**Kick-off: hand-held repeating dispenser for disposable syringe tips**

Laboratory staff who fill hundreds of tubes by hand want equal doses from one filling, without aspirating each time. We need a one-hand manual dispenser, with no battery.

**Volume and cost**
- 20,000 a year.
- Factory cost at most €16 each, tooling apart.

**Dosing**
- One thumb press gives one dose.
- Five dose sizes: one to five fiftieths of the tip's volume, selectable at any fill level.
- At least 40 of the smallest doses per filling.
- Dose error at most 5% on a 0.1 mL dose from a 5 mL tip, by weighing water.
- If less than the set dose remains, no part dose may come out.
- The dose table for all tip sizes must be readable on the handle.

**Syringe tips (bought, thrown away)**
- Flange 24 mm across and 3.5 mm thick; barrel up to 20 mm across.
- Piston head 6.5 mm across and 3 mm high, above a neck 5 mm across and 1.6 mm high. With the tip empty, the neck's middle is about 14.5 mm above the flange's underside.
- One fiftieth of the volume is 1 mm of piston travel.
- A 5 mL tip with water resists with about 6 N.
- The tip must not come free while it holds a dose.

**Handling, without the tip**
- Length at most 225 mm; mass at most 90 g.
- Grip at most 30 mm wide and 35 mm deep, controls apart.
- Thumb stroke at most 10 mm; thumb force at most 25 N with a 5 mL tip of water.
- It must withstand 30 N on the dosing control, 25 N on the filling control and 15 N on the tip's release.

**Duty and environment**
- 500 doses a day, 220 days a year, for three years.
- 15 to 40 °C. Wiped with mild detergent or 70% ethanol; not autoclaved.
- Only the tip touches the sample.

Processes and suppliers are open.

The designer's answer:

**What the brief fixes**

The tip sets the scale: a dose is 1 to 5 mm of piston travel. An error of 5% on the smallest dose is only 0.05 mm. The duty is 500 × 220 × 3 = 330,000 presses. The worst load is 30 N on the button, either driving a dose or against a blocked drive. Filling pulls the other way with up to 25 N.

**1. Teeth set the dose**

A rack with 1 mm pitch pushes the piston, and a pawl on the button's stem pushes the rack. A screw with 1 mm lead would need 49 turns to fill the tip, or a nut that opens. With the rack, the user simply lifts a slide.

There are 49 teeth. The first step after filling takes up the play and is thrown away, which leaves 48 smallest doses. The full lift is 49.4 mm. The extra 0.4 mm keeps the slide's lower stop from cutting the last dose short.

**2. The rack runs beside the drive**

A rack on the button's axis would rise to 163.5 mm above the foot. The drive, from the pawl sleeve's lower end to the button's top, takes 84 mm. Stacked above the rack, it makes a handle of about 247 mm, over the 225 allowed. I put the rack behind the front wall, where it rises past the drive.

**3. The dial changes where the pawl engages, not where it stops**

An adjustable end stop would leave the pawl in the teeth at rest, so filling would need a separate release. Instead, the pawl rests folded inside a tubular dose cam, clear of the rack. On the way down it passes the edge of a window and swings into a tooth. That edge has five steps, 1 mm apart and 30° round. Every stroke ends at the same height, where the pawl sleeve lands on the cam's hub.

The stroke is 8.5 mm: 5 mm for the largest feed and 3.5 mm before it, in which the pawl is released. The rack stays where the last stroke left it, held by a sprung friction shoe, so play in the button doesn't enter the next dose.

**4. The pawl also refuses a part dose**

Where the rack has too few teeth left, the pawl swings on over its end. Its tail then lands on the window's lower edge and blocks the button. In a full dose the tail passes inside that edge with about 0.75 mm of room.

**5. Small teeth, hard pawl**

- The pawl's nose stands 5.5 mm in front of its pin and 13 mm below it. A 30 N push therefore also presses it into the tooth, with 30 × 5.5/13 = 12.7 N.
- A tooth is 0.8 mm high at its root and about 3.9 mm wide: 30/(0.8 × 3.9) = 9.6 MPa in shear.
- The rack is PPS with 40% glass. It has about 2.8 cm³, so steel would add some 17 g and bring the handle to 93 g, over the limit. Moulded teeth also save a cutting operation, which serves the cost aim.
- The pawl is hardened 420 stainless steel, for wear at its nose.
- The return spring, of 0.65 mm wire, gives about 6 N at rest and 10 N at the end of the stroke.

**6. One tube for the hand**

An aluminium tube with a 1 mm wall would weigh only about 34 g over the grip. But the ledge, rails and tip seat would become separate pieces, and the cost aim rules that out. One ABS moulding holds them all. Two long cores meet at a ledge 98 to 101 mm above the foot.

The cam is 20 mm across with a 1 mm wall, which leaves room for the rack in a grip 27 mm wide and 30.7 mm deep. The cores need 0.5° of draft, so the rack and the piston holder run on narrow parallel rails, not on the bores.

**7. The tip goes in sideways and is locked by the fill**

Loading from the front needs no long axial path past the piston holder. The flange slides over two 0.35 mm ridges and under a leaf spring. Two pads stop it 0.4 mm up when filling lifts it.

The piston's head enters two open jaws 6.7 mm apart. Shutting a lever drives a fork over them, so that one movement clamps the piston and bars its way out. Once the slide is up by about 1 mm, the lever's cheeks stand 0.2 mm in front of two ribs in the body, and it can't open.

**How each piece is made at 20,000 a year**

- **Body:** injection-moulded ABS, with two halves, two long cores and a front slide.
- **Cap, dial, filling slide:** ABS mouldings. The cap has one snap arm and one screw, to save fasteners.
- **Button, its insert, piston holder, locking lever:** PA6 mouldings, for the press fits and the springy limbs.
- **Stem, pawl sleeve, dose cam, friction shoe:** acetal mouldings, because they slide.
- **Rack:** moulded with its teeth along the pull.
- **Pawl:** metal injection moulding, then hardening and tumbling. It needs a flat side to sinter on.
- **Leaf spring:** 0.25 mm 301 strip from a progressive die, with one bend across the grain.
- **Dose table:** die-cut adhesive polyester in a shallow recess.
- **Coil springs:** four, coiled from stainless wire with closed ends.
- **Bought:** three ISO 2338 pins (2 × 10, 2 × 16 and 3 × 20), a 3 mm ball and a 2.2 × 9.5 tapping screw.

**Order of assembly**

1. Join rack, holder and lever with the 2 × 16 pin. Add the friction shoe and its spring.
2. Feed this carriage in from the foot, tilted until the shoe is past the tip seat.
3. Clip the slide through the front slot into the rack. Snap in the leaf spring.
4. Drop in the detent spring and ball.
5. Press the insert into the button, and the axle into the cam.
6. On the bench, pin the pawl and its spring into the sleeve. Press on the stem, add dial and cap, and press on the button. Add the return spring and the cam.
7. Lower this drive into the body until the cap snaps. Fit the screw and the dose table.

**Check against the brief**

- **One hand, no battery:** it has no battery; the thumb's reach along the slide's 49.4 mm is to be tested.
- **Five dose sizes at any fill:** to be tested. The steps give 1 to 5 mm of feed, but the margin against a wrong tooth is small.
- **40 smallest doses:** met, 48.
- **Dose error of 5%:** to be tested by weighing.
- **No part dose:** to be tested at every setting. The geometry blocks it, but the pawl's nose then stops only about 0.1 mm above the rack's end, and play under load can take that up. If it does, the rack must end lower.
- **Dose table:** legibility to be tested, on a label 35 mm high.
- **Tip sizes:** met at the nominal sizes (seat 24.4 mm, mouth 21.8 mm, jaws 6.7 mm apart, neck ribs 1.4 mm high). A 3.5 mm flange on the ridges has only 0.05 mm left under the pads, so real tips must be measured before the moulds are cut.
- **Tip held while it holds a dose:** to be tested. In the geometry the lever turns only about 2°, plus play.
- **Length:** met, about 202 mm with the lever's tip, against 225 mm.
- **Mass:** met, 76 g of 90 g.
- **Grip:** met, 27 × 30.7 mm within 30 × 35 mm.
- **Thumb stroke:** met, 8.5 mm; 10 mm is allowed.
- **Thumb force:** to be tested. Spring 10 N, tip 6 N and friction of 1 to 2 N make about 17 N.
- **Loads of 30, 25 and 15 N:** to be tested. Tooth and pawl are lightly stressed; the jaws' ribs and the lever are not proven, and their stress must be worked out.
- **Three years' duty:** to be tested, above all for wear of pawl, rack and cam.
- **Temperature and wiping:** to be tested, with ethanol on the stressed ABS at the snaps and the screw.
- **Sample contact:** met, only the tip.
- **Cost:** not costed; pieces and assembly must be priced against the €16. The one-piece body, the moulded rack, the single screw and the standard pins serve it.

**Trade-offs and open points**

- At the smallest setting the button of an empty tip moves idly instead of blocking.
- The pawl has an estimated 0.4 mm each way before it takes a wrong tooth. This stays open until the tolerances of cam, pawl and rack are added up.
- The lever's prongs aren't shown to keep within the 1.2% strain I allow for PA6. Plain cantilevers would reach 3 × 1.6 × 0.4/(2 × 7.8²) = 1.6%; unless their taper and soft roots bring that down, they must be thinner. Dry nylon also clamps harder than moist.
- The leaf spring reaches about 1,100 MPa at an estimated 14 N: 14 × 20.5/4/(6.2 × 0.25²/6). Full-hard 301 yields at about 965 MPa, so a harder temper must be specified.
- The body's wall is up to 3.5 mm thick near the ledge, which lengthens cooling and risks sink marks.

design.py (build123d, millimetres) builds the pieces and their assembly, and ends with product, the parts list, where each made piece names the folder of its shop programs. Its other words: bodies: what moves as one, the first standing still; joins: how the copies of a body hold; joints: a tree, each at 0 in the pose drawn; after: joints that move first; holds_by: the pair that keeps a setting, or hand, or load; loose: taken away before the rest moves; flexible: thin and springy; stops: copies that meet at the end of a range; loops: pins that close a linkage; followers: pushed along until they touch; springs: their two ends; order: each copy with the way it comes from, and how far; show: about six seconds of the product at work; stands: false if it is held, hung or bolted down; comes_out: pulls right out; along: threaded on before the wire is fixed; prop: only held or worked on; flexes: a piece that bends as the hinge; bends: pressed aside as the other moves; limbs: a latch, tab or flap that bends as part of its piece; yearly: how many are made in a year; spec: the ratings, loads, sizes and flows of such a product. Part 1 of 2:

FILE: design.py
"""Z is the axis of button and tip, the front is -X."""
from math import cos, degrees, radians, sin, tan

from build123d import *


DRAFT = 0.5
LEAN = tan(radians(DRAFT))
PLAY = 0.15  # a side, between mouldings that slide
GUIDE = 0.1  # the same on the guides that meter the dose
PRESS, PIN_PRESS = 0.08, 0.04  # on the diameter; less on the two cross pins, which the bores round them also keep in
PIN_D, PIN_EYE, PAWL_PIN_L, LEVER_PIN_L, AXLE_D, AXLE_L = 2, 2.1, 10, 16, 3, 20  # ISO 2338 pins, and the eyes that turn on the small ones

# Dosing: one tooth is a fiftieth of the tip's volume
STROKE, PITCH, TEETH, SETTINGS = 8.5, 1, 49, 5
RESERVE = 0.4  # travel left after the last dose, so that the slide's stop never cuts that dose short
FILL = TEETH * PITCH + RESERVE
CLICK, LAP = 30, 5  # degrees between settings, and by which the cam's risers stand back to outlast the backlash
DIAL_TURN = CLICK * (SETTINGS - 1)

# Classic repeater syringe tip, or the adapter of the 25 and 50 mL sizes; no standard covers it.
FLANGE_D, FLANGE_T, HEAD_D, NECK_D, NECK_H = 24, 3.5, 6.5, 5, 1.6
# The 5 mL tip; its lengths are from the flange's underside
BARREL_D, BARREL_L, TIP_L, NOZZLE_D, NOZZLE_END_D, TIP_ML, TICK_PITCH = 13.2, 63, 105.5, 5.4, 2.6, 5, 10
TIP_BORE, TIP_WALL, HEAD_H, PISTON_LIP = 11.28, 1, 3, 2

# Body; heights are from the underside of its foot, and the tip's nozzle ends LIFT below that
GRIP_R, BACK_ARC, FRONT, FRONT_HALF = 13.5, 194, -17.2, 9.2
FOOT_R, FOOT_H, FOOT_FRONT, FOOT_HALF = 14.6, 12.5, -8.6, 13
STEP_Z, STEP_ANGLE = 32.9, 32
SEAT_Z, SEAT_R, MOUTH_R = 3.7, FLANGE_D / 2 + 0.2, 10.9
LIFT = TIP_L - SEAT_Z
SEAT_TOP, SEAT_BACK, RIDGE, SHELF_Z, SHELF_TOP = 10, 12.8, 0.35, 8, 8.85
PAD_Z = SEAT_Z + FLANGE_T + RIDGE + 0.05
WINDOW_X, WINDOW_W, WINDOW_TOP, REAR_WINDOW_X, PILLAR_HALF = -5.5, 7.3, 9.5, 6.3, 2.8
GROOVES, GROOVE_Z, GROOVE_PITCH, GROOVE_ARC = 16, 58, 6.25, 198
CHART_Z, CHART_H, CHART_T, CHART_CORNER = 15, 35, 0.2, 2
SLOT_W, REBATE_W, SLOT_Z, SLOT_TOP = 8.4, 10.2, 80, 154.5
LEVER_SLOT_TOP = 69.5
FLARE = [(155, 0), (157.5, 0.06), (159.7, 0.2), (161.6, 0.42), (163.3, 0.7), (164.8, 1)]  # height, share of the way to the rim
RIM_R, NOSE, SEAM_Z = 21.8, 6, 166.5
FUNNEL = [(155, 11, 0), (159, 12.2, 0.6), (162, 13.9, 1.8), (164, 15.9, 3.2), (165.6, 18, 4.8)]  # height, radius, nose
LIP_R, LIP_H, POST_HALF = 19.4, 1, 1.2
LEDGE_Z, LEDGE_TOP, LOWER_R, UPPER_R, INNER_FRONT, INNER_HALF = 98, 101, 10, 11, -14.8, 7.8
RAIL_X, RAIL_R, RAIL_W, RAIL_ANGLE, LOCK_RIB_T, LOCK_RIB_Y = -14.7, 9.8, 1.2, 55, 2, 6.6
SCREW_X, BOSS_TOP, DETENT_X, DETENT_HALF, DETENT_FLOOR, BALL_D = 18.4, 173.5, 14.3, 2.8, 161, 3

# Cap, dial and button
DECK_H, HOOD_H, HOOD_R, HOOD_TOP_R, HOOD_WALL, CEILING = 2, 10.5, 19.3, 15.5, 1.8, 8.6
DIAL_WINDOW = 112  # degrees
COLLAR_R, COLLAR_L, KEYWAY_TOP, SCREW_SINK = 7.3, 16, 5.5, 2
HOOK_X, HOOK_W, HOOK_BARB, CATCH_Z = -16.3, 7, 0.8, 156.5  # the cap's snap arm
DIAL_Z, DIAL_H, DIAL_R, DIAL_TOP_R, DIAL_RIM, DIAL_RIBS = 167.5, 7.5, 15.3, 12.6, 1, 48
DIAL_END, DOG_W, DOG_ANGLES, NOTCH, NOTCH_ANGLE = 140, 3, (-30, 120), 0.65, 25
BALL_Z = DIAL_Z + NOTCH - BALL_D / 2 / cos(radians(NOTCH_ANGLE))
BUTTON_Z, BUTTON_H, BUTTON_R, BUTTON_CONE, BUTTON_BORE, BUTTON_RIBS = 189.5, 8.5, 9.1, 5.5, 13.3, 40
STEM_D = 9.5
BEAD, BEAD_DROP = 0.2, 4.5  # beads that keep the button's press fits on
STEM_Z, KEY_WS, KEY_R, PEG_D, PEG_FLATS, PEG_L = 140.3, (3.2, 2.4), 5.9, 5.5, (-1.3, 1.9), 6  # keys and flats are unequal, to fit one way only
KEY_L = 17  # the keys' lower ends, one of which takes the gate, stay below the cap's collar
PEG_BARB, PEG_BARB_W, PEG_BARB_Z = 0.15, 1.5, 2.8

# Rack, pawl and cam
RACK_BACK, RACK_FACE, ROOT_X, CREST_X, CREST_T, RACK_HALF, SPINE_HALF = RAIL_X + GUIDE / 2, -12.4, -11, -10.4, 0.3, 6, 2
PAWL_END, RACK_Z = 114, 40  # every stroke leaves the driven tooth at PAWL_END
RACK_TOP = PAWL_END - RESERVE + PITCH / 2
PAWL_X, PAWL_L, PAWL_W, PAWL_EYE_R, PAWL_BACK, PAWL_FOLD, PAWL_RAMP = -5.5, 13, 2 * SPINE_HALF, 2.2, 1.8, 10.4, 35
PAWL_Z = PAWL_END + STROKE + PAWL_L
TAIL_X, TAIL_L, PAWL_OVER = -7.7, 4.9, 6  # the pawl's tail, and the degrees that it can swing on where the rack has ended
PAWL_DROP, SILL_DROP = 2.05, 5.65  # from the tooth that the pawl takes, up to the edge of the cam's window and down to its sill
SLEEVE_Z, SPIGOT_L, HUB_R, CHEEK_HALF, POCKET_D, POCKET_Z = 128, 12, 2.6, 4, 2.8, 130.9
CAM_H, CAM_R, CAM_WALL, CAM_FLOOR, DOG_SLOT_Z, AXLE_Z = 42.5, 10, 1, 2.2, DIAL_END - 0.7, LEDGE_Z + 0.6
CAM_FOOT_R = CAM_R - CAM_H * LEAN

# Slide, holder and lever
SLIDE_Z, SLIDE_L, SLIDE_W = 78, 26, 14
CLIP_Z, CLIP_L, CLIP_HALF, CLIP_T, BARB = 91, 8, 3.7, 1, 0.45
CLIP_REACH = RACK_FACE - FRONT + 2 * GUIDE
PIN_X, PIN_Z, LEVER_OPEN = -8.5, 32.5, 110
HOLDER_R, HOLDER_HALF, HOLDER_TOP, ROOF, TONGUE_Z, TONGUE_TOP = RAIL_R - GUIDE, 5.1, 2.6, -6.5, -4, 0.8  # heights from the pin
RACK_BACK_LINE = [(RACK_BACK, 5), (PIN_X - 3.3, 0.5), (PIN_X - 3.3, -2), (PIN_X - 1.5, TONGUE_Z + 0.4), (-2.5, TONGUE_Z)]  # clears the lever's swing
JAW_T, JAW_W, JAW_GAP, JAW_END, JAW_H, RIB_GAP, RIB_Z = 1.05, 9, HEAD_D + 0.2, -18, 5.2, NECK_D + 0.7, -14
JAW_CLOSE = 0.5  # a side, by which the fork shuts the empty jaws; on a piston, its prongs spring by what is left of it
FORK_HALF, FORK_GAP, FORK_FRONT, BRIDGE_X, HANDLE_W = 7.8, 5.3, -2.3, 0.7, 8
PRONG_GAP, PRONG_T, PRONG_END, PRONG_Z, PRONG_TOP = 4.5, 1.6, 11, -18.5, -9
NOSE_HALF, NOSE_Z, NOSE_TOP = 1.6, -16.6, -14.6
LOCK_X, LOCK_R = 3.9, 7.4  # back edge and rim of the lever's cheeks
PIP_X, PIP_Z, PIP_R, PIP_H, CLICK_T = 1.9, 5, 1.3, 0.55, 1.4  # the lever's click, from its pin
THUMB_FACE = Pos(-14.4, 0, -23.3) * Rot(Y=-40)  # on the lever's handle
SHOE_Z, SHOE_L = 45.5, 6  # above the rack's lowest bearing, so that it lays the rack flat on the rails
SHOE_X = LOWER_R + (LEDGE_Z - SHOE_Z) * LEAN - SHOE_L

# Flange spring, as it sits on the tip's flange
LEAF_T, LEAF_R, LEAF_IN_R, LEAF_BEND = 0.25, SEAT_R - 0.2, 7.6, 1.2
LEAF_END, LEAF_SLOPE, LEAF_SLIDE, LEAF_TONGUE, LEAF_EAR = -7.9, 14.4, 0.2, 3.6, 0.7  # it grows LEAF_SLIDE longer as the flange lifts
LEAF_FREE_SLOPE = 21  # without a tip
LEAF_BACK = SEAT_BACK - LEAF_SLIDE
LEAF_LOW = (LEAF_END + LEAF_BACK) / 2
LEAF_DEPTH = LEAF_T / 2 + (LEAF_BACK - LEAF_LOW) * tan(radians(LEAF_SLOPE))

# Coil springs: wire, outer diameter, active coils, free length, fitted length
RETURN_SPRING = (0.65, 6.8, 15, 38, SLEEVE_Z - LEDGE_TOP - CAM_FLOOR)
DETENT_SPRING = (0.35, 2.8, 4, 5.4, BALL_Z - BALL_D / 2 + 0.4 - DETENT_FLOOR)
PAWL_SPRING = (0.25, 2.5, 10, 11.5, 7)
SHOE_SPRING = (0.3, 2.5, 10, 11, 7)

BASE = (Align.CENTER, Align.CENTER, Align.MIN)
HUNG = (Align.CENTER, Align.CENTER, Align.MAX)


def at(x, z, y=0):
    """A point of the assembly."""
    return x, y, z + LIFT


def up(z):
    return Plane.XY.offset(z)


def down(z):
    return Plane((0, 0, z), x_dir=(1, 0, 0), z_dir=(0, 0, -1))


def rearward(x):
    return Plane.YZ.offset(x)


def forward(x):
    return Plane((x, 0, 0), x_dir=(0, -1, 0), z_dir=(-1, 0, 0))


def polar(r, angle):
    return r * cos(radians(angle)), r * sin(radians(angle))


def span(x0, x1, y0, y1, mode=Mode.ADD):
    """A rectangle by its limits."""
    return Polygon((x0, y0), (x1, y0), (x1, y1), (x0, y1), align=None, mode=mode)


def grip_section(r, front, half, corner):
    """A round back, two gently crowned sides and a flat front."""
    x, y = polar(r, BACK_ARC / 2)
    with BuildSketch() as section:
        with BuildLine():
            ThreePointArc((x, -y), (r, 0), (x, y))
            TangentArc((x, y), (front, half), tangent=(-y, x))
            Line((front, half), (front, -half))
            TangentArc((x, -y), (front, -half), tangent=(-y, -x))
        make_face()
        fillet(section.vertices().group_by(Axis.X)[0], corner)
    return section.sketch


def egg_point(way, r, nose):
    return way * (r + nose * max(way.X, 0) ** 5)


def egg(r, nose=NOSE):
    """A circle drawn out at the back into the finger rest."""
    with BuildSketch() as section:
        with BuildLine():
            Spline([egg_point(Vector(polar(1, a)), r, nose) for a in range(-180, 180, 10)], periodic=True)
        make_face()
    return section.sketch


def flare_section(share):
    """The outline that lies this share of the way from the grip to the rim."""
    grip = grip_section(GRIP_R, FRONT, FRONT_HALF, 2)
    with BuildSketch() as section:
        with BuildLine():
            for edge in grip.edges():
                count = 4 + int(edge.length / 4)
                points = [edge @ (i / count) for i in range(count + 1)]
                Spline([p + (egg_point(p.normalized(), RIM_R, NOSE) - p) * share for p in points])
        make_face()
    return section.sketch if share else grip


def sector(inner, outer, angle, arc):
    """Part of a ring, centred on that angle."""
    with BuildSketch() as section:
        Polygon((0, 0), polar(2 * outer, angle - arc / 2), polar(2 * outer, angle + arc / 2), align=None)
        Circle(outer, mode=Mode.INTERSECT)
        Circle(inner, mode=Mode.SUBTRACT)
    return section.sketch


def bore(plane, r, depth):
    """One of the body's two rooms, narrowing to radius r at the ledge."""
    grow = depth * LEAN
    with BuildPart() as room:
        with BuildSketch(plane):
            add(grip_section(r + grow, INNER_FRONT - grow, INNER_HALF + grow, 0.6 + grow))
        extrude(amount=depth, taper=DRAFT)
    return room.part


def lower_bore():
    return bore(up(0), LOWER_R, LEDGE_Z)


def upper_bore():
    return bore(down(SEAM_Z), UPPER_R, SEAM_Z - LEDGE_TOP)


def hook_channel():
    """The way down the front wall for the cap's snap arm."""
    with BuildPart() as channel:
        with BuildSketch(down(SEAM_Z)):
            span(HOOK_X - 0.38, INNER_FRONT + 0.5, -HOOK_W / 2 - 0.7, HOOK_W / 2 + 0.7)
        extrude(amount=SEAM_Z - SLOT_TOP, taper=2)
    return channel.part


def tip_seat():
    """The groove for the barrel's flange and the mouth for the barrel, both open to the front."""
    with BuildPart() as seat:
        Cylinder(MOUTH_R, 2 * SEAT_Z)
        with Locations((0, 0, SEAT_Z)):
            Cylinder(SEAT_R, SEAT_TOP - SEAT_Z, align=BASE)
        split(bisect_by=Plane.YZ)
        extrude(seat.faces().sort_by(Axis.X)[0], amount=1 - FOOT_FRONT, taper=-DRAFT)
        with BuildSketch(up(SHELF_TOP)):
            span(MOUTH_R, SEAT_BACK, -LEAF_TONGUE / 2 - PLAY, LEAF_TONGUE / 2 + PLAY)
        extrude(amount=SEAT_TOP - SHELF_TOP)
    return seat.part


def seat_mouth():
    """The funnel that leads the flange up onto the lip."""
    with BuildPart() as mouth:
        with BuildSketch(Plane.XZ):
            Polygon((FOOT_FRONT, SEAT_Z - 1), (WINDOW_X, SEAT_Z + RIDGE), (WINDOW_X, SHELF_Z - 0.3), (FOOT_FRONT, SHELF_Z + 0.3), align=None)
        extrude(amount=SEAT_R + 0.1, both=True)
    return mouth.part


def lip_reliefs():
    """The lip is cut back under the pillars between the windows, and under its mouth."""
    with BuildPart() as reliefs:
        with BuildSketch():
            span(LOWER_R, MOUTH_R + 0.9, -2, 2)
        extrude(amount=SEAT_Z + 0.5, taper=1)
        with BuildSketch():
            Circle(SEAT_R + 0.15)
            span(WINDOW_X + WINDOW_W - 0.2, REAR_WINDOW_X + 0.2, -FOOT_R, FOOT_R, Mode.INTERSECT)
        extrude(amount=PAD_Z, taper=DRAFT)
        with BuildSketch():
            Polygon((WINDOW_X + 0.3, -MOUTH_R), (WINDOW_X + 0.3, MOUTH_R), (FOOT_FRONT - 0.2, SEAT_R - 0.2), (FOOT_FRONT - 0.2, 0.2 - SEAT_R), align=None)
        extrude(amount=1.5, taper=1)
    return reliefs.part


def cutaway():
    """The open front below the step, where the tip goes in."""
    with BuildPart() as room:
        with BuildSketch(Plane.XZ):
            x, z = polar(40, 180 - STEP_ANGLE)
            Polygon((FOOT_FRONT, -1), (FOOT_FRONT, STEP_Z), (FOOT_FRONT + x, STEP_Z + z), (FOOT_FRONT + x, -1), align=None)
        extrude(amount=FOOT_R + 1, both=True)
    return room.part


def make_body():
    with BuildPart() as body:
        # Flare, rim, grip and foot
        for z, share in FLARE:
            with BuildSketch(up(z)):
                add(flare_section(share))
        loft()
        extrude(body.faces().sort_by(Axis.Z)[-1], amount=SEAM_Z - FLARE[-1][0])
        fillet(body.edges().filter_by_position(Axis.Z, FLARE[-1][0] - 0.1, FLARE[-1][0] + 0.1), 1)
        with BuildSketch(up(FOOT_H)):
            add(flare_section(0))
        extrude(amount=FLARE[0][0] - FOOT_H)
        for plane, height, slope in ((down(FOOT_H), FOOT_H, 3), (up(FOOT_H), 1.5, 38)):
            with BuildSketch(plane):
                add(grip_section(FOOT_R, 2 * FOOT_FRONT, FOOT_HALF, 2))
            extrude(amount=height, taper=slope)
        add(cutaway(), mode=Mode.SUBTRACT)
        fillet(body.edges().group_by(Axis.Z)[0], 0.5)
        # Grip grooves and the chart's recess
        with BuildSketch(Plane.XZ.rotated((0, 0, -GROOVE_ARC / 2))):
            with Locations([(GRIP_R, GROOVE_Z + i * GROOVE_PITCH) for i in range(GROOVES)]):
                Polygon((-0.45, 0), (0.45, -2.4), (0.45, 0.3), align=None)
        revolve(axis=Axis.Z, revolution_arc=GROOVE_ARC, mode=Mode.SUBTRACT)
        with Locations((0, 0, CHART_Z)):
            add(make_chart(0.2), mode=Mode.SUBTRACT)
        # The two rooms, the hollow of the flare and the rebate for the cap
        add([lower_bore(), upper_bore()], mode=Mode.SUBTRACT)
        for z, r, nose in FUNNEL:
            with BuildSketch(up(z)):
                add(egg(r, nose))
        loft(mode=Mode.SUBTRACT)
        with BuildSketch(down(SEAM_Z)):
            add(egg(LIP_R + 0.1))
        extrude(amount=LIP_H + 0.1, mode=Mode.SUBTRACT)
        # Two rails for the rack and two for the holder: their narrow crests are parallel, draw-polished in the cores
        with BuildSketch(Plane.XZ.offset(-RACK_HALF), Plane.XZ.offset(RACK_HALF - RAIL_W)):
            span(FRONT + 1, RAIL_X, RACK_Z - 1.5, SLOT_TOP - 4)
        extrude(amount=RAIL_W)
        for angle in (RAIL_ANGLE, -RAIL_ANGLE):
            with BuildSketch(Plane.YZ.rotated((0, 0, angle)).offset(RAIL_R)):
                with Locations((0, PIN_Z + ROOF - 2)):
                    Trapezoid(RAIL_W + 1.4, LEDGE_Z - PIN_Z - ROOF + 2, 90 + DRAFT + 0.05, align=(Align.CENTER, Align.MIN))
            extrude(amount=MOUTH_R - RAIL_R)
        # Two lock ribs: the cheeks of an unlatched lever stand under their ends, and those of a raised one before their faces
        with BuildSketch(Plane.XZ.offset(-MOUTH_R), Plane.XZ.offset(LOCK_RIB_Y)):
            with Locations((PIN_X, PIN_Z)):
                face, top = LOCK_X + 0.2, LEDGE_Z - PIN_Z
                Polygon((face, 0), (face + LOCK_RIB_T, 0), (face + LOCK_RIB_T + 0.6, top), (face, top), align=None)
                Circle(LOCK_R + 0.25, mode=Mode.SUBTRACT)
        extrude(amount=MOUTH_R - LOCK_RIB_Y)
        # Three ribs centre the dose cam
        with BuildSketch(up(LEDGE_TOP)):
            with PolarLocations(0, 3):
                span(CAM_FOOT_R + GUIDE, GRIP_R - 0.7, -0.9, 0.9)
        extrude(amount=SLEEVE_Z - LEDGE_TOP, taper=DRAFT)
        # The ledge carries the cam and guides the rack
        with BuildSketch(up(LEDGE_Z)):
            Circle(AXLE_D / 2 + GUIDE)
            span(RAIL_X, RACK_FACE + GUIDE, -RACK_HALF - GUIDE, RACK_HALF + GUIDE)
            span(RACK_FACE, CREST_X + 0.3, -CLIP_HALF - BARB - 0.3, CLIP_HALF + BARB + 0.3)
        extrude(amount=LEDGE_TOP - LEDGE_Z, mode=Mode.SUBTRACT)
        # Bosses for the detent and the cap's screw
        with BuildPart():
            with BuildSketch(up(FLARE[0][0])):
                with Locations(((DETENT_X + SCREW_X) / 2 - 0.7, 0)):
                    RectangleRounded(7.6, 2 * DETENT_HALF + 0.2, 1.5)
            extrude(amount=DIAL_Z - 0.2 - FLARE[0][0], taper=DRAFT)
            with Locations((SCREW_X, 0, BOSS_TOP)):
                Cone(2.35, 2.2, 14, align=HUNG)
            split(bisect_by=Plane((DETENT_X, 0, DETENT_FLOOR - 2), z_dir=(-0.7, 0, 1)))
        with Locations((DETENT_X, 0, DETENT_FLOOR)):
            Cylinder(BALL_D / 2 + 0.1, 7, align=BASE, mode=Mode.SUBTRACT)
        with Locations((SCREW_X, 0, BOSS_TOP)):
            Cone(0.8, 0.9, 9.5, align=HUNG, mode=Mode.SUBTRACT)
        # Two ribs end the dial's turn
        with BuildSketch(Plane.YZ):
            Polygon((12.4, 158.5), (16.8, 163.5), (16.6, DIAL_Z - 0.2), (12.6, DIAL_Z - 0.2), align=None)
            mirror(about=Plane.YZ)
        extrude(amount=POST_HALF, both=True)
        # The cap's snap arm catches in a notch at the top of the slide's slot
        add(hook_channel(), mode=Mode.SUBTRACT)
        with BuildSketch(forward(RACK_BACK)):
            span(-HOOK_W / 2 - PLAY, HOOK_W / 2 + PLAY, SLOT_TOP - 1, CATCH_Z)
        extrude(amount=4, mode=Mode.SUBTRACT)
        # The open lever lies flat on a land under the step
        with Locations(Pos(PIN_X, 0, PIN_Z) * Rot(Y=LEVER_OPEN) * Pos(FORK_FRONT + 1, 0, -9)):
            Box(2, 2 * FORK_HALF + 0.6, 4, mode=Mode.SUBTRACT)
        # Slots for the lever and the slide
        with BuildSketch(rearward(FRONT)):
            span(-SLOT_W / 2, SLOT_W / 2, STEP_Z, LEVER_SLOT_TOP)
            span(-SLOT_W / 2, SLOT_W / 2, SLOT_Z, SLOT_TOP)
            span(-REBATE_W / 2, REBATE_W / 2, SLOT_TOP - 3, SLOT_TOP)
        extrude(amount=RACK_BACK - FRONT, mode=Mode.SUBTRACT)
        with BuildSketch(rearward(FRONT)):
            span(-REBATE_W / 2, REBATE_W / 2, SLOT_Z, SLOT_TOP)
        extrude(amount=0.7, mode=Mode.SUBTRACT)
        # Tip seat and its four windows
        seat = tip_seat()
        add(seat, mode=Mode.SUBTRACT)
        with BuildPart(mode=Mode.SUBTRACT):
            for x, width, sill, inner in ((WINDOW_X, WINDOW_W, SEAT_Z - 0.1, LOWER_R), (REAR_WINDOW_X, 10, SEAT_Z + 0.05, PILLAR_HALF)):
                with BuildSketch(Plane.XZ.offset(-FOOT_R)):
                    span(x, x + width, sill, WINDOW_TOP)
                extrude(amount=FOOT_R - inner, taper=DRAFT)
            mirror(about=Plane.XZ)
        # The flange clicks in behind two ridges, two pads stop it when filling lifts it, and three shelves carry the spring's ends
        with BuildSketch(Plane.XZ.offset(-FOOT_HALF), Plane.XZ.offset(MOUTH_R)):
            Polygon((WINDOW_X - 1.5, SEAT_Z - RIDGE), (WINDOW_X + 1, SEAT_Z - RIDGE), (WINDOW_X, SEAT_Z + RIDGE), (WINDOW_X - 1.5, SEAT_Z + RIDGE), align=None)
            span(FOOT_FRONT, WINDOW_X, SHELF_Z, SHELF_TOP)
        extrude(amount=FOOT_HALF - MOUTH_R)
        with BuildSketch(up(PAD_Z)):
            span(WINDOW_X + WINDOW_W, REAR_WINDOW_X, MOUTH_R, FOOT_R)
            Circle(SEAT_BACK, mode=Mode.INTERSECT)
            mirror(about=Plane.XZ)
        extrude(amount=SEAT_TOP - PAD_Z)
        with BuildSketch(up(SHELF_Z)):
            span(MOUTH_R, SEAT_BACK, -PILLAR_HALF, PILLAR_HALF)
        extrude(amount=SHELF_TOP - SHELF_Z)
        add([seat_mouth(), lip_reliefs()], mode=Mode.SUBTRACT)
        # The windows' sides are bevelled outside, and the foot's shoulder is rounded
        sides = body.edges().filter_by_position(Axis.Z, FOOT_H / 2, PAD_Z).filter_by(lambda e: e.center().X > WINDOW_X - 1 and e.length < WINDOW_TOP)
        chamfer(sides.filter_by(lambda e: e.distance_to(seat) > 1.2), 0.5)
        fillet(body.edges().filter_by_position(Axis.Z, FOOT_H - 0.1, FOOT_H + 0.1), 2)
    return body.part


def make_chart(margin=0):
    """The adhesive volume chart; with a margin, its recess."""
    with BuildPart() as chart:
        with BuildSketch(Plane.XZ):
            with Locations((GRIP_R, CHART_H / 2)):
                RectangleRounded(2 * (GRIP_R + margin), CHART_H + 2 * margin, CHART_CORNER + margin)
        extrude(amount=FOOT_R, both=True)
        with BuildSketch(up(-1)):
            Circle(GRIP_R + margin)
            Circle(GRIP_R - CHART_T, mode=Mode.SUBTRACT)
        extrude(amount=CHART_H + 2, mode=Mode.INTERSECT)
    return chart.part


def key_section(play=0):
    with BuildSketch() as section:
        for side, width in zip((1, -1), KEY_WS):
            with Locations((side * KEY_R, 0)):
                Rectangle(2 * KEY_R, width + 2 * play)
        Circle(KEY_R + play, mode=Mode.INTERSECT)
    return section.sketch


def make_cap():
    with BuildPart() as cap:
        # Deck, hood and the lip that locates it
        deck = (0, RIM_R), (0.8, RIM_R - 0.1), (1.5, RIM_R - 0.45), (DECK_H, RIM_R - 1.3)
        hood = (DECK_H, HOOD_R), (HOOD_H - 0.8, HOOD_TOP_R + 0.35)
        edge = hood[-1], (HOOD_H - 0.2, HOOD_TOP_R - 0.1), (HOOD_H, HOOD_TOP_R - 0.7)
        for rows in (deck, hood, edge):
            for z, r in rows:
                with BuildSketch(up(z)):
                    add(egg(r))
            loft()
        with BuildSketch(up(-LIP_H)):
            add(egg(LIP_R))
        extrude(amount=LIP_H)
        for z, r in ((-LIP_H, HOOD_R), (DECK_H, HOOD_R), (CEILING, HOOD_TOP_R + 0.7)):
            with BuildSketch(up(z)):
                add(egg(r - HOOD_WALL))
        loft(ruled=True, mode=Mode.SUBTRACT)
        # The window bares the dial to the thumb
        with BuildSketch(up(DECK_H)):
            add(sector(DIAL_TOP_R - 0.2, RIM_R, 180, DIAL_WINDOW))
        extrude(amount=HOOD_H, mode=Mode.SUBTRACT)
        # The collar centres the dial; its keyways keep the stem from turning and end its rise
        with Locations((0, 0, CEILING)):
            Cone(COLLAR_R - COLLAR_L * LEAN, COLLAR_R, COLLAR_L, align=HUNG)
        with BuildSketch(up(CEILING - COLLAR_L)):
            Circle(STEM_D / 2 + 0.3)
        extrude(amount=COLLAR_L + 3, taper=DRAFT, mode=Mode.SUBTRACT)
        with BuildSketch(up(CEILING - COLLAR_L)):
            add(key_section(0.25))
        extrude(amount=KEYWAY_TOP + COLLAR_L - CEILING, taper=DRAFT, mode=Mode.SUBTRACT)
        # Screw well, and the notch over the dial's ticks
        with Locations((SCREW_X - 0.4, 0, BOSS_TOP - SEAM_Z)):
            Cylinder(3.2, 2, align=BASE)
        with Locations((SCREW_X, 0, HOOD_H)):
            CounterBoreHole(1.2, 2.25, SCREW_SINK, 4)
        with Locations((1.4 - DIAL_TOP_R, 0, HOOD_H)):
            Hole(2.25, 2)
        # A long snap arm under the window's sill holds the front down
        with Locations((-LIP_R, 0, 0)):
            Box(5, HOOK_W, LIP_H, align=HUNG, mode=Mode.SUBTRACT)
        with BuildSketch(Plane.XZ):
            catch, end = CATCH_Z - SEAM_Z - 0.05, SLOT_TOP - SEAM_Z
            Polygon((-HOOD_R, DECK_H), (-HOOD_R, 0), (HOOK_X - 0.8, 0), (HOOK_X - 0.25, -0.6), (HOOK_X, catch), (HOOK_X - HOOK_BARB, catch),
                    (HOOK_X - HOOK_BARB, catch - 0.4), (HOOK_X + 0.1, end), (-DIAL_R, end), (-DIAL_R - 0.15, 0), (-DIAL_R - 0.5, DECK_H), align=None)
        extrude(amount=HOOK_W / 2, both=True)
    return cap.part


def make_dial():
    end, web, hole, sleeve = DIAL_END - DIAL_Z, DIAL_H - 1.8, COLLAR_R + PLAY, CAM_R - CAM_WALL - PLAY
    grow = (web - end) * LEAN
    with BuildPart() as dial:
        with BuildSketch(Plane.XZ) as section:
            Polygon((DIAL_R - 0.05, 0), (DIAL_R, DIAL_RIM), (DIAL_TOP_R, DIAL_H), (hole, DIAL_H), (hole + 0.4, end), (sleeve, end),
                    (sleeve + grow, web), (DIAL_TOP_R - 1, web), (DETENT_X - 1, 1.5), (DETENT_X - 0.9, 0), align=None)
            fillet(section.vertices().group_by(Axis.Y)[-2], 0.6)
        revolve(axis=Axis.Z)
        # Flutes between the ribs
        with BuildPart(mode=Mode.PRIVATE) as flute:
            with Locations(Plane((DIAL_R + 0.05, 0, DIAL_RIM), z_dir=(DIAL_TOP_R - DIAL_R, 0, DIAL_H - DIAL_RIM)).offset(0.4)):
                Cylinder(0.55, DIAL_H + 1, align=BASE)
        with PolarLocations(0, DIAL_RIBS, 180 / DIAL_RIBS):
            add(flute.part, mode=Mode.SUBTRACT)
        # Two dogs, unevenly spaced to fit one way only, drive the dose cam
        with BuildSketch(down(web)):
            with Locations([Rot(Z=-angle) * Pos(sleeve + 0.3, 0) for angle in DOG_ANGLES]):
                Rectangle(1.4 + 2 * grow, DOG_W + 2 * grow)
        extrude(amount=web - end, taper=DRAFT)
        # The lug ends the turn on the body's two ribs
        with BuildSketch():
            Circle(DIAL_R - 0.2)
            Circle(DETENT_X - 0.6, mode=Mode.SUBTRACT)
            for angle in (0, -DIAL_TURN):
                with Locations(Rot(Z=angle)):
                    span(-DIAL_R, -POST_HALF, -DIAL_R, DIAL_R, Mode.INTERSECT)
        extrude(amount=-1.6)
        # A detent notch and a tick for each setting
        for i in range(SETTINGS):
            with BuildSketch(Plane.YZ.rotated((0, 0, -i * CLICK)).offset(DETENT_X)):
                half = NOTCH / tan(radians(NOTCH_ANGLE))
                Polygon((-half, 0), (half, 0), (0, NOTCH), align=None)
            extrude(amount=2, both=True, mode=Mode.SUBTRACT)
            with Locations(Rot(Z=-i * CLICK) * Pos(2.4 - DIAL_TOP_R, 0, DIAL_H)):
                Box(1 + 0.4 * i, 0.6, 0.5, mode=Mode.SUBTRACT)
    return dial.part


def bead(d, z, mode):
    """In a section about Z: a bead inside a bore of diameter d, or the groove that takes it."""
    return Polygon((d / 2 - BEAD, z), (d / 2 + BEAD, z - 1.2), (d / 2 + BEAD, z + 1.2), align=None, mode=mode)


def make_button():
    with BuildPart() as button:
        with BuildSketch(Plane.XZ) as section:
            Polygon((BUTTON_BORE / 2 + 0.1, 0), (7.8, 0), (BUTTON_R, BUTTON_CONE), (BUTTON_R - 0.05, BUTTON_H),
                    (BUTTON_BORE / 2, BUTTON_H), (BUTTON_BORE / 2, 3), align=None)
            fillet(section.vertices().group_by(Axis.Y)[0].sort_by(Axis.X)[-1], 0.5)
            bead(BUTTON_BORE, BUTTON_H - BEAD_DROP, Mode.ADD)
        revolve(axis=Axis.Z)
        with BuildSketch(down(BUTTON_H)):
            with PolarLocations(BUTTON_R, BUTTON_RIBS, 180 / BUTTON_RIBS):
                Circle(0.42)
        extrude(amount=BUTTON_H - BUTTON_CONE - 0.1, mode=Mode.SUBTRACT)
    return button.part


def make_insert():
    """The dark crown of the button; its hub is pressed into the button and onto the stem."""
    with BuildPart() as insert:
        with BuildSketch(Plane.XZ):
            with BuildLine():
                Polyline((0, 2), (0, 0), (BUTTON_R, 0), (BUTTON_R, 0.7))
                crown = TangentArc((0, 2), (BUTTON_R - 0.6, 1.4), tangent=(1, 0))
                TangentArc(crown @ 1, (BUTTON_R, 0.7), tangent=crown % 1)
            make_face()
            span((STEM_D - PRESS) / 2, (BUTTON_BORE + PRESS) / 2, 1 - BUTTON_H, 0)
            bead(BUTTON_BORE + PRESS, -BEAD_DROP, Mode.SUBTRACT)
            bead(STEM_D - PRESS, -BEAD_DROP, Mode.ADD)
        revolve(axis=Axis.Z)
        chamfer(insert.edges().group_by(Axis.Z)[0], 0.3)
    return insert.part


def peg_section(press=0):
    with BuildSketch() as section:
        Circle((PEG_D + press) / 2)
        span(PEG_FLATS[0] - press / 2, PEG_FLATS[1] + press / 2, -PEG_D, PEG_D, Mode.INTERSECT)
    return section.sketch


def make_stem():
    length = BUTTON_Z + BUTTON_H - STEM_Z
    with BuildPart() as stem:
        with BuildSketch(Plane.XZ):
            span(0, STEM_D / 2, 0, length)
            bead(STEM_D, length - BEAD_DROP, Mode.SUBTRACT)
        revolve(axis=Axis.Z)
        chamfer(stem.edges().sort_by(Axis.Z)[-1], 0.4)
        with BuildSketch(up(SEAM_Z + KEYWAY_TOP - STEM_Z)):
            add(key_section())
        extrude(amount=-KEY_L)
        with Locations((0, 0, length)):
            Cone(PEG_D / 2 + 0.05, PEG_D / 2 + 0.6, length - PEG_L, align=HUNG, mode=Mode.SUBTRACT)
        # Socket for the pawl sleeve's peg, with a window for each of its barbs
        extrude(peg_section(), amount=PEG_L, mode=Mode.SUBTRACT)
        with Locations((0, 0, PEG_BARB_Z - PLAY)):
            Box(PEG_BARB_W + 2 * PLAY, 2 * STEM_D, PEG_BARB_W + 2 * PLAY, align=BASE, mode=Mode.SUBTRACT)
    return stem.part


def make_pawl_sleeve():
    top, slit, face = STEM_Z - SLEEVE_Z, PAWL_W / 2 + 0.1, PAWL_X + PAWL_BACK
    with BuildPart() as sleeve:
        # Two cheeks, which run in the dose cam's bore
        with BuildSketch(Plane.YZ):
            span(slit, CHEEK_HALF, 0.2, top - 1.5)
            mirror(about=Plane.YZ)
        extrude(amount=CAM_R, both=True, taper=DRAFT)
        with BuildSketch(Plane.XZ):
            r = CAM_R - CAM_WALL - 0.35
            Polygon((0, 0), (r - 3.5, 0), (r, 4), (r, top), (0, top), align=None)
        revolve(axis=Axis.Z, mode=Mode.INTERSECT)
        # Seat of the return spring, and the web with the pawl spring's pocket
        with BuildSketch():
            Circle(STEM_D / 2)
            span(-STEM_D, face + 0.3, -slit - 0.5, slit + 0.5, Mode.SUBTRACT)
        extrude(amount=1.4)
        for plane, reach in ((forward(0), -face - 0.4), (rearward(0), face + PAWL_SPRING[-1] + 1.2)):
            with BuildSketch(plane):
                span(-slit - 1, slit + 1, 1, 5.4)
            extrude(amount=reach, taper=DRAFT)
        with Locations(rearward(face) * Pos(0, POCKET_Z - SLEEVE_Z)):
            Cylinder(POCKET_D / 2, PAWL_SPRING[-1], align=BASE, mode=Mode.SUBTRACT)
        with Locations(Plane.XZ * Pos(PAWL_X, PAWL_Z - SLEEVE_Z)):
            Hole((PIN_D - PIN_PRESS) / 2)
        # Shoulder and barbed peg for the stem
        with Locations((0, 0, top)):
            Cylinder(STEM_D / 2, 2, align=HUNG)
        with BuildSketch(up(top)):
            add(peg_section(PRESS))
        extrude(amount=PEG_L)
        chamfer(sleeve.edges().group_by(Axis.Z)[-1], 0.4)
        with BuildSketch(Plane.YZ):
            with Locations((PEG_D / 2, top + PEG_BARB_Z)):
                Polygon((-0.3, 0), (PEG_BARB, 0), (PEG_BARB, 0.5), (-0.3, PEG_BARB_W), align=None)
            mirror(about=Plane.YZ)
        extrude(amount=PEG_BARB_W / 2, both=True)
        # The spigot slides on the axle and lands on the cam's hub
        Cone(HUB_R - 0.15, HUB_R, SPIGOT_L, align=HUNG)
        with Locations((0, 0, -SPIGOT_L)):
            Cone(AXLE_D / 2 + 0.17, AXLE_D / 2 + 0.06, SPIGOT_L - 0.2, align=BASE, mode=Mode.SUBTRACT)
    return sleeve.part


def make_pawl():
    """About its pin, as it stands when it drives. The nose is relieved to bear at the tooth's root."""
    tip, tail, end = ROOT_X - PAWL_X, TAIL_X - PAWL_X, PAWL_L + TAIL_L
    back = PAWL_BACK / cos(radians(PAWL_FOLD))
    run, rise = polar(4.2, PAWL_RAMP)
    with BuildPart() as pawl:
        with BuildSketch(Plane.XZ) as outline:
            Polygon((-1, 0), (tip + run, 0.15 + rise - PAWL_L), (tip, 0.15 - PAWL_L), (tip, -PAWL_L), (tail, 0.15 - PAWL_L), (tail, -end),
                    (back - end * tan(radians(PAWL_FOLD)), -end), (back, 0), align=None)
            fillet(outline.vertices().filter_by(lambda v: v.X > tip + 1 and 1 - end < v.Y < -1), 0.5)
            Circle(PAWL_EYE_R)
            Circle(PIN_EYE / 2, mode=Mode.SUBTRACT)
        extrude(amount=PAWL_W / 2, both=True)
    return pawl.part


def cam_bore():
    depth = CAM_H - CAM_FLOOR
    with BuildPart() as room:
        with Locations((0, 0, CAM_H)):
            Cone(CAM_R - CAM_WALL - depth * LEAN, CAM_R - CAM_WALL, depth, align=HUNG)
    return room.part


def cam_stairs(rise, lap):
    """An edge of the cam's window, seen along its middle: a step for each setting, this far above the tooth that the pawl takes."""
    risers = [(CAM_R - CAM_WALL) * sin(radians((i + 0.5) * CLICK - DIAL_TURN / 2 + lap)) for i in range(SETTINGS - 1)]
    ends = [-CAM_R, *risers, CAM_R]
    return [(y, PAWL_END + (i + 1) * PITCH + rise - LEDGE_TOP) for i in range(SETTINGS) for y in ends[i:i + 2]]


def cam_window(reach=CAM_R):
    """Its upper steps let the pawl out to the rack, each one tooth sooner. If less than a dose is left,
    the pawl swings on over the rack's end, and its tail lands on the lower step and blocks the button."""
    with BuildPart() as window:
        with BuildSketch(rearward(-1.2)):
            Polygon(*cam_stairs(-SILL_DROP, LAP), *cam_stairs(PAWL_DROP, -LAP)[::-1], align=None)
        extrude(amount=-reach)
    return window.part


def make_dose_cam():
    """As it stands at the middle setting."""
    hub = SLEEVE_Z - SPIGOT_L - STROKE - LEDGE_TOP
    with BuildPart() as cam:
        with BuildSketch(Plane.XZ):
            Polygon((0, 0), (CAM_FOOT_R, 0), (CAM_R, DOG_SLOT_Z - LEDGE_TOP), (CAM_R - 0.05, CAM_H), (0, CAM_H), align=None)
        revolve(axis=Axis.Z)
        chamfer(cam.edges().sort_by(Axis.Z)[0], 1)
        add(cam_bore(), mode=Mode.SUBTRACT)
        chamfer(cam.edges().group_by(Axis.Z)[-1].sort_by(SortBy.RADIUS)[0], 0.4)
        Cone(HUB_R + 0.05, HUB_R - 0.05, hub, align=BASE)
        Hole((AXLE_D - PRESS) / 2)
        add(cam_window(), mode=Mode.SUBTRACT)
        # The dial's dogs stop short of their slots' ends, so that the cap can't clamp the dial
        with BuildSketch(down(CAM_H)):
            with Locations([Rot(Z=-angle - DIAL_TURN / 2) * Pos(CAM_R, 0) for angle in DOG_ANGLES]):
                Rectangle(CAM_R, DOG_W + 2 * PLAY)
        extrude(amount=LEDGE_TOP + CAM_H - DOG_SLOT_Z, taper=DRAFT, mode=Mode.SUBTRACT)
    return cam.part


def make_rack():
    """Heights from the lever's pin."""
    low, last, top = RACK_Z - PIN_Z, PAWL_END - RESERVE - PIN_Z, RACK_TOP - PIN_Z
    first = last - (TEETH - 1) * PITCH
    with BuildPart() as rack:
        # Spine with its teeth, ending in the tongue that goes into the holder
        with BuildSketch(Plane.XZ):
            Polygon((RACK_BACK, top), *RACK_BACK_LINE, (-1.5, TONGUE_Z + 0.02), (-1.5, TONGUE_TOP - 0.1), (PIN_X + 3, TONGUE_TOP - 0.06),
                    (PIN_X + 3, HOLDER_TOP), (CREST_X, low + 0.5), (CREST_X, first), (ROOT_X, first), (ROOT_X, top), align=None)
            with Locations([(0, last - i * PITCH) for i in range(TEETH)]):
                Polygon((ROOT_X, 0), (ROOT_X, 0.2 - PITCH), (CREST_X, -CREST_T), (CREST_X, 0), align=None)
        extrude(amount=RACK_HALF, both=True)
        with BuildSketch(rearward(RACK_BACK)):
            span(-SPINE_HALF, SPINE_HALF, ROOF, top)
        extrude(amount=-RACK_BACK, taper=DRAFT, mode=Mode.INTERSECT)
        # The back is the strip behind the slots; the slide clips into its two windows
        with BuildSketch(rearward(RACK_BACK)):
            span(SPINE_HALF - 0.5, RACK_HALF, low, top - 1)
            with Locations((0, CLIP_Z - PIN_Z)):
                span(SPINE_HALF, CLIP_HALF + 0.05, -CLIP_L / 2 - 0.1, CLIP_L / 2 + 0.1, Mode.SUBTRACT)
            mirror(about=Plane.YZ)
        extrude(amount=RACK_FACE - RACK_BACK)
        # The pin is a slip fit here, as the filled resin is brittle
        with Locations(Plane.XZ * Pos(PIN_X, 0)):
            Hole(PIN_EYE / 2)
    return rack.part


def make_slide():
    """From its lower end, and from the face that runs on the body."""
    seat, catch, middle = RACK_BACK - FRONT + GUIDE, CLIP_REACH, CLIP_Z - SLIDE_Z
    with BuildPart() as slide:
        with BuildSketch(Plane.XZ):
            with BuildLine():
                Polyline((-1.5, -0.2), (0, -0.2), (0, SLIDE_L + 1), (-10.4, SLIDE_L + 1))
                Spline((-1.5, -0.2), (-3.8, 2.4), (-5.2, 8), tangents=((-1, 0.7), (0, 1)))
                Line((-5.2, 8), (-5.2, 15.5))
                Spline((-5.2, 15.5), (-6.4, 19), (-9.4, 22.2), (-10.4, SLIDE_L + 1), tangents=((0, 1), (0.2, 1)))
            make_face()
        extrude(amount=SLIDE_W, both=True)
        with BuildSketch(forward(0)) as outline:
            span(-SLIDE_W / 2, SLIDE_W / 2, 0, SLIDE_L)
            fillet(outline.vertices().group_by(Axis.Y)[0], 4)
            fillet(outline.vertices().group_by(Axis.Y)[-1], 1.5)
        extrude(amount=12, taper=1, mode=Mode.INTERSECT)
        fillet(slide.edges().filter_by(lambda e: e.bounding_box().max.X < -1 and (abs(e.center().Y) > 1 or not 1 < e.center().Z < SLIDE_L - 1)), 0.7)
        # Thumb grooves
        with Locations([Pos(-5.4, 0, 6.5 + 2 * i) * Rot(X=90) for i in range(6)]):
            Cylinder(0.6, 9, mode=Mode.SUBTRACT)
        # Cored from behind
        for half, z0, z1, depth in ((CLIP_HALF - CLIP_T, 4.5, 22, 2.9), (5, 4, middle - CLIP_L / 2, 2.6), (5, middle + CLIP_L / 2, 23.6, 3.4), (4.6, 21.6, 24, 6.6)):
            with BuildSketch(forward(0)):
                span(-half, half, z0, z1)
            extrude(amount=depth, taper=1, mode=Mode.SUBTRACT)
        # Two guides in the slot, and two clips through the rack
        with BuildSketch(Plane.YZ):
            for z in (SLOT_Z - SLIDE_Z, SLIDE_L - 2):
                span(PLAY - SLOT_W / 2, SLOT_W / 2 - PLAY, z, z + 2)
        extrude(amount=seat)
        with BuildSketch(up(middle)):
            Polygon((0, CLIP_HALF - CLIP_T), (catch + 1.3, CLIP_HALF - CLIP_T + 0.1), (catch + 1.3, CLIP_HALF - 0.1),
                    (catch + 0.3, CLIP_HALF + BARB), (catch, CLIP_HALF + BARB), (catch, CLIP_HALF), (0, CLIP_HALF), align=None)
            mirror(about=Plane.XZ)
        extrude(amount=CLIP_L / 2, both=True)
    return slide.part


def make_holder():
    """On the tip's axis, heights from the lever's pin."""
    inner, half, pad = JAW_GAP / 2, JAW_W / 2, PRONG_GAP - (PIN_X + BRIDGE_X) * LEAN + JAW_CLOSE
    with BuildPart() as holder:
        # Clevis with the mortise for the rack's tongue
        with BuildSketch(Plane.XZ):
            span(PIN_X + BRIDGE_X, 0, ROOF, HOLDER_TOP)
            with Locations((PIN_X, 0)):
                Circle(3.4)
        extrude(amount=HOLDER_HALF, both=True)
        with BuildSketch(forward(0)):
            span(-HOLDER_HALF, HOLDER_HALF, ROOF, HOLDER_TOP)
        extrude(amount=-RACK_BACK, taper=DRAFT, mode=Mode.INTERSECT)
        for top, floor in ((TONGUE_TOP + 0.05, -1.25), (HOLDER_TOP + 1, PIN_X + 3.2)):
            with BuildSketch(rearward(RACK_BACK)):
                span(-SPINE_HALF - 0.1, SPINE_HALF + 0.1, TONGUE_Z - 0.12, top)
            extrude(amount=floor - RACK_BACK, taper=DRAFT, mode=Mode.SUBTRACT)
        with Locations(Plane.XZ * Pos(PIN_X, 0)):
            Hole((PIN_D - PIN_PRESS) / 2)
        # Half disc that runs on the rails, a ribbed post that ends the fill on the ledge, and the friction shoe's boss
        with BuildPart():
            for y, z0, z1, reach in ((LOWER_R, ROOF, TONGUE_Z, LOWER_R), (HOLDER_HALF, ROOF + 1, LEDGE_Z - FILL - PIN_Z, 2), (1, ROOF + 1, SHOE_Z - PIN_Z, 7)):
                with BuildSketch(Plane.YZ):
                    span(-y, y, z0, z1)
                extrude(amount=reach, taper=DRAFT)
            for plane, reach in ((rearward(0), LOWER_R), (forward(0), SHOE_SPRING[-1] - SHOE_X + 1.2)):
                with BuildSketch(plane):
                    with Locations((0, SHOE_Z - PIN_Z)):
                        Circle(POCKET_D / 2 + 1.3)
                extrude(amount=reach, taper=DRAFT)
            Cylinder(HOLDER_R, 40, mode=Mode.INTERSECT)
        with Locations(rearward(SHOE_X - SHOE_SPRING[-1]) * Pos(0, SHOE_Z - PIN_Z)):
            Cone(POCKET_D / 2 - 0.08, POCKET_D / 2 + 0.12, 2 * LOWER_R, align=BASE, mode=Mode.SUBTRACT)
        with BuildPart():
            # Two springy jaws, moulded open. Inside: a lead-in, a V that centres the piston and a rib for its neck; outside: a ramp for the fork
            outer = inner + JAW_T
            with BuildSketch(up(JAW_END)):
                Polygon((-half, inner + 0.5), (-3, inner + 0.03), (half, inner - 0.04), (half, outer - 0.04), (0, outer), (-half, outer - 0.04), align=None)
            extrude(amount=ROOF - JAW_END + 1)
            with BuildSketch(up(JAW_END)):
                Polygon((-half, outer - 0.04), (half, outer - 0.04), (half, pad - 0.3), (0, pad), align=None)
            extrude(amount=JAW_H / 2)
            with BuildSketch(up(JAW_END)):
                Polygon((1.3, inner + 0.05), (3.2, 1.5), (half, 1.45), (half, inner), align=None)
            extrude(amount=JAW_H)
            with BuildSketch(up(RIB_Z)):
                Polygon((-3.5, inner + 0.3), (-1.6, RIB_GAP / 2), (1.2, RIB_GAP / 2 - 0.03), (2.5, 1.55), (3.2, 1.5), (3.2, inner + 0.3), align=None)
            extrude(amount=NECK_H / 2 - 0.1, both=True)
            # Two spring fingers, whose pips click the lever shut and open
            with BuildSketch(forward(0)):
                span(-HOLDER_HALF, CLICK_T - HOLDER_HALF, PIP_Z - PIP_R - 0.1, PIP_Z + PIP_R + 0.1)
            extrude(amount=PIP_R + 0.2 - PIN_X - PIP_X, taper=DRAFT)
            with Locations(Plane((PIN_X + PIP_X, HOLDER_HALF - 0.07, PIP_Z), z_dir=(0, 1, 0))):
                Cone(PIP_R, 0.15, PIP_H + 0.07, align=BASE)
            mirror(about=Plane.XZ)
    return holder.part

def fork_gap():
    """The room between the lever's prongs and between its cheeks, the notch that clears the rack, and the pockets that core its neck."""
    reach = 30
    with BuildPart() as gap:
        for half, z0, z1, floor in ((PRONG_GAP, -20, 0, BRIDGE_X), (FORK_GAP, ROOF - 1.5, 9, BRIDGE_X), (FORK_GAP, -5, 9, -6), (SPINE_HALF + 0.4, -7.8, 0, -6), (NOSE_HALF, -26, NOSE_Z, -9.6), (NOSE_HALF, NOSE_TOP, -12.6, -2.6)):
            with BuildSketch(forward(BRIDGE_X + reach)):
                span(-half - reach * LEAN, half + reach * LEAN, z0, z1)
            extrude(amount=BRIDGE_X + reach - floor, taper=DRAFT)
        # Lead-ins at the prongs' ends
        with BuildSketch(up(PRONG_Z - 1)):
            Polygon((PRONG_END - 2, -PRONG_GAP), (BRIDGE_X + reach, -FORK_HALF), (BRIDGE_X + reach, FORK_HALF), (PRONG_END - 2, PRONG_GAP), align=None)
        extrude(amount=PRONG_TOP - PRONG_Z)
    return gap.part


def make_lever():
    """About its pin."""
    with BuildPart() as lever:
        with BuildSketch(Plane.XZ) as handle:
            Polygon((0, -10.2), (-10.8, -15.5), (-13.6, -23), (-22.1, -30), (-21.6, -35.3), (0, -15), align=None)
            for x, radius in ((-10.8, 6), (-13.6, 14), (-22.1, 2), (-21.6, 1)):
                fillet(handle.vertices().filter_by_position(Axis.X, x - 0.01, x + 0.01), radius)
        extrude(amount=HANDLE_W / 2, both=True, taper=1)
        fillet(lever.edges().filter_by(lambda e: abs(e.center().Y) > HANDLE_W / 2 - 0.1 and e.center().X < -1), 0.6)
        with Locations([(THUMB_FACE * Pos(-1.7 * i, 0)).position for i in range(5)]):
            Box(0.9, HANDLE_W - 3, 0.9, mode=Mode.SUBTRACT)
        # The fork: two cheeks on the pin, which work with the body's lock ribs, and two springy prongs that squeeze the holder's jaws
        with BuildSketch(Plane.XZ) as cheek:
            Polygon((FORK_FRONT, PRONG_TOP - 2), (BRIDGE_X + 1.3, PRONG_TOP - 2), (LOCK_X, -5), (LOCK_X, LOCK_R), (-5.4, LOCK_R), (-5.4, 1.3), (-4.1, 0.4), (-4.1, -4.2), (FORK_FRONT, -5.9), align=None)
            with BuildSketch(mode=Mode.INTERSECT):
                Circle(LOCK_R)
                span(-LOCK_R, LOCK_R, PRONG_Z, 0)
            fillet(cheek.vertices(), 0.6)
        extrude(amount=FORK_HALF, both=True, taper=DRAFT)
        with BuildSketch(Plane.XZ) as prong:
            Polygon((FORK_FRONT, PRONG_Z), (PRONG_END, PRONG_Z), (PRONG_END, RIB_Z), (BRIDGE_X, PRONG_TOP), (FORK_FRONT, PRONG_TOP), align=None)
            fillet(prong.vertices().sort_by(Axis.Y)[:3], 0.9)
        extrude(amount=PRONG_GAP + PRONG_T, both=True, taper=DRAFT)
        add(fork_gap(), mode=Mode.SUBTRACT)
        # A nose shuts the piston in, and fillets stiffen the prongs' roots
        with BuildSketch(rearward(BRIDGE_X)):
            span(-NOSE_HALF, NOSE_HALF, NOSE_Z, NOSE_TOP)
        extrude(amount=-PIN_X - BRIDGE_X - HEAD_D / 2 - PLAY, taper=1)
        with BuildSketch(up(PRONG_Z + 0.1)):
            Polygon((BRIDGE_X, PRONG_GAP - 0.7), (BRIDGE_X + 1, PRONG_GAP + 0.1), (BRIDGE_X, PRONG_GAP + 0.1), align=None)
            mirror(about=Plane.XZ)
        extrude(amount=PRONG_TOP - PRONG_Z - 0.7)
        # The pips lie in these holes when the lever is shut, and under the cheeks' beaks when it is open
        with Locations(Plane.XZ * Pos(PIP_X, PIP_Z)):
            Hole(PIP_R - 0.5)
        with Locations(Plane.XZ):
            Hole(PIN_EYE / 2 + 0.05)
    return lever.part


def make_shoe():
    """Rubs on the body's bore, so that the rack stays where it is left."""
    with BuildPart() as shoe:
        Cylinder(POCKET_D / 2 - 0.1, SHOE_L, align=BASE)
        with Locations((0, 0, SHOE_L - 8)):
            Sphere(8, mode=Mode.INTERSECT)
    return shoe.part


def leaf_outline():
    """The flange spring from above: a horseshoe whose tongue and two wings lie on the body's shelves. An ear on each wing snaps into a side window."""
    side = MOUTH_R - 0.2
    with BuildSketch() as outline:
        with Locations((-LEAF_SLIDE, 0)):
            Circle(LEAF_R)
        span(0, LEAF_R, 0, side, Mode.INTERSECT)
        span(0, LEAF_BACK, 0, LEAF_TONGUE / 2)
        Polygon((0, 0), (0, side), (WINDOW_X + 2.4, side), (WINDOW_X + 2, LEAF_R), (WINDOW_X + 0.5, LEAF_R + LEAF_EAR), (WINDOW_X + 0.05, LEAF_R + LEAF_EAR),
                (WINDOW_X + 0.05, LEAF_R), (LEAF_END, LEAF_R), (LEAF_END, 0), align=None)
        mirror(about=Plane.XZ)
        with Locations((LEAF_END - LEAF_SLIDE, 0)):
            SlotCenterToCenter(-2 * LEAF_END, 2 * LEAF_IN_R, mode=Mode.SUBTRACT)
        fillet(outline.vertices().filter_by(lambda v: abs(v.X) > LEAF_IN_R), 0.25)
    return outline.sketch


def leaf_path():
    """The middle of the strip from the side, drawn on past its ends: a bow that bears on the groove's roof at both."""
    low = Vector(LEAF_LOW, -LEAF_DEPTH)
    with BuildLine() as path:
        FilletPolyline(low + polar(LEAF_R, 180 - LEAF_SLOPE), low, low + polar(LEAF_R, LEAF_SLOPE), radius=LEAF_BEND + LEAF_T / 2)
    return path.wire()


def make_flange_spring():
    path = Plane.XZ * leaf_path()
    with BuildPart() as leaf:
        with BuildSketch(Plane(path @ 0, x_dir=(0, 1, 0), z_dir=path % 0)):
            Rectangle(2 * FOOT_R, LEAF_T)
        sweep(path=path)
        extrude(leaf_outline(), amount=FOOT_H, both=True, mode=Mode.INTERSECT)
    return leaf.part


def make_tip_barrel():
    """The tip's flange, barrel and nozzle, from the flange's underside."""
    floor = TIP_WALL - BARREL_L
    with BuildPart() as barrel:
        Cylinder(FLANGE_D / 2, FLANGE_T, align=BASE)
        fillet(barrel.edges().sort_by(Axis.Z)[-1], 0.5)
        Cylinder(BARREL_D / 2, BARREL_L, align=HUNG)
        with Locations((0, 0, floor)):
            Cone(NOZZLE_END_D / 2, NOZZLE_D / 2, TIP_L + floor, align=HUNG)
            Cone(NOZZLE_END_D / 2 - TIP_WALL, NOZZLE_D / 2 - TIP_WALL, TIP_L + floor, align=HUNG, mode=Mode.SUBTRACT)
            Cylinder(TIP_BORE / 2, FLANGE_T - floor, align=BASE, mode=Mode.SUBTRACT)
        # A tick for each millilitre
        with Locations([(-BARREL_D / 2, 0, floor + (i + 1) * TICK_PITCH) for i in range(TIP_ML)]):
            Box(0.4, BARREL_D, 0.4, mode=Mode.SUBTRACT)
    return barrel.part


def make_tip_piston():
    """The tip's lip, rod, neck and head, from the flange's underside, with the slide down."""
    # It is fully home while the flange rides over the seat's ridges
    end, neck = TIP_WALL - BARREL_L + RIDGE, PIN_Z + RIB_Z - SEAT_Z
    with BuildPart() as piston:
        with BuildSketch(Plane.XZ):
            span(0, TIP_BORE / 2, end, end + PISTON_LIP)
            span(0, HEAD_D / 2, end, neck + NECK_H / 2 + HEAD_H)
            span(NECK_D / 2, HEAD_D, neck - NECK_H / 2, neck + NECK_H / 2, Mode.SUBTRACT)
        revolve(axis=Axis.Z)
    return piston.part


def make_spring(wire, outer, coils, free, fitted):
    with BuildPart() as spring:
        Cylinder(outer / 2, fitted, align=BASE)
        Hole(outer / 2 - wire)
    return spring.part


def make_pin(d, length):
    with BuildPart() as pin:
        Cylinder(d / 2, length, align=BASE)
        chamfer(pin.edges().filter_by(GeomType.CIRCLE), d / 10)
    return pin.part


def make_ball():
    with BuildPart() as ball:
        Sphere(BALL_D / 2)
    return ball.part
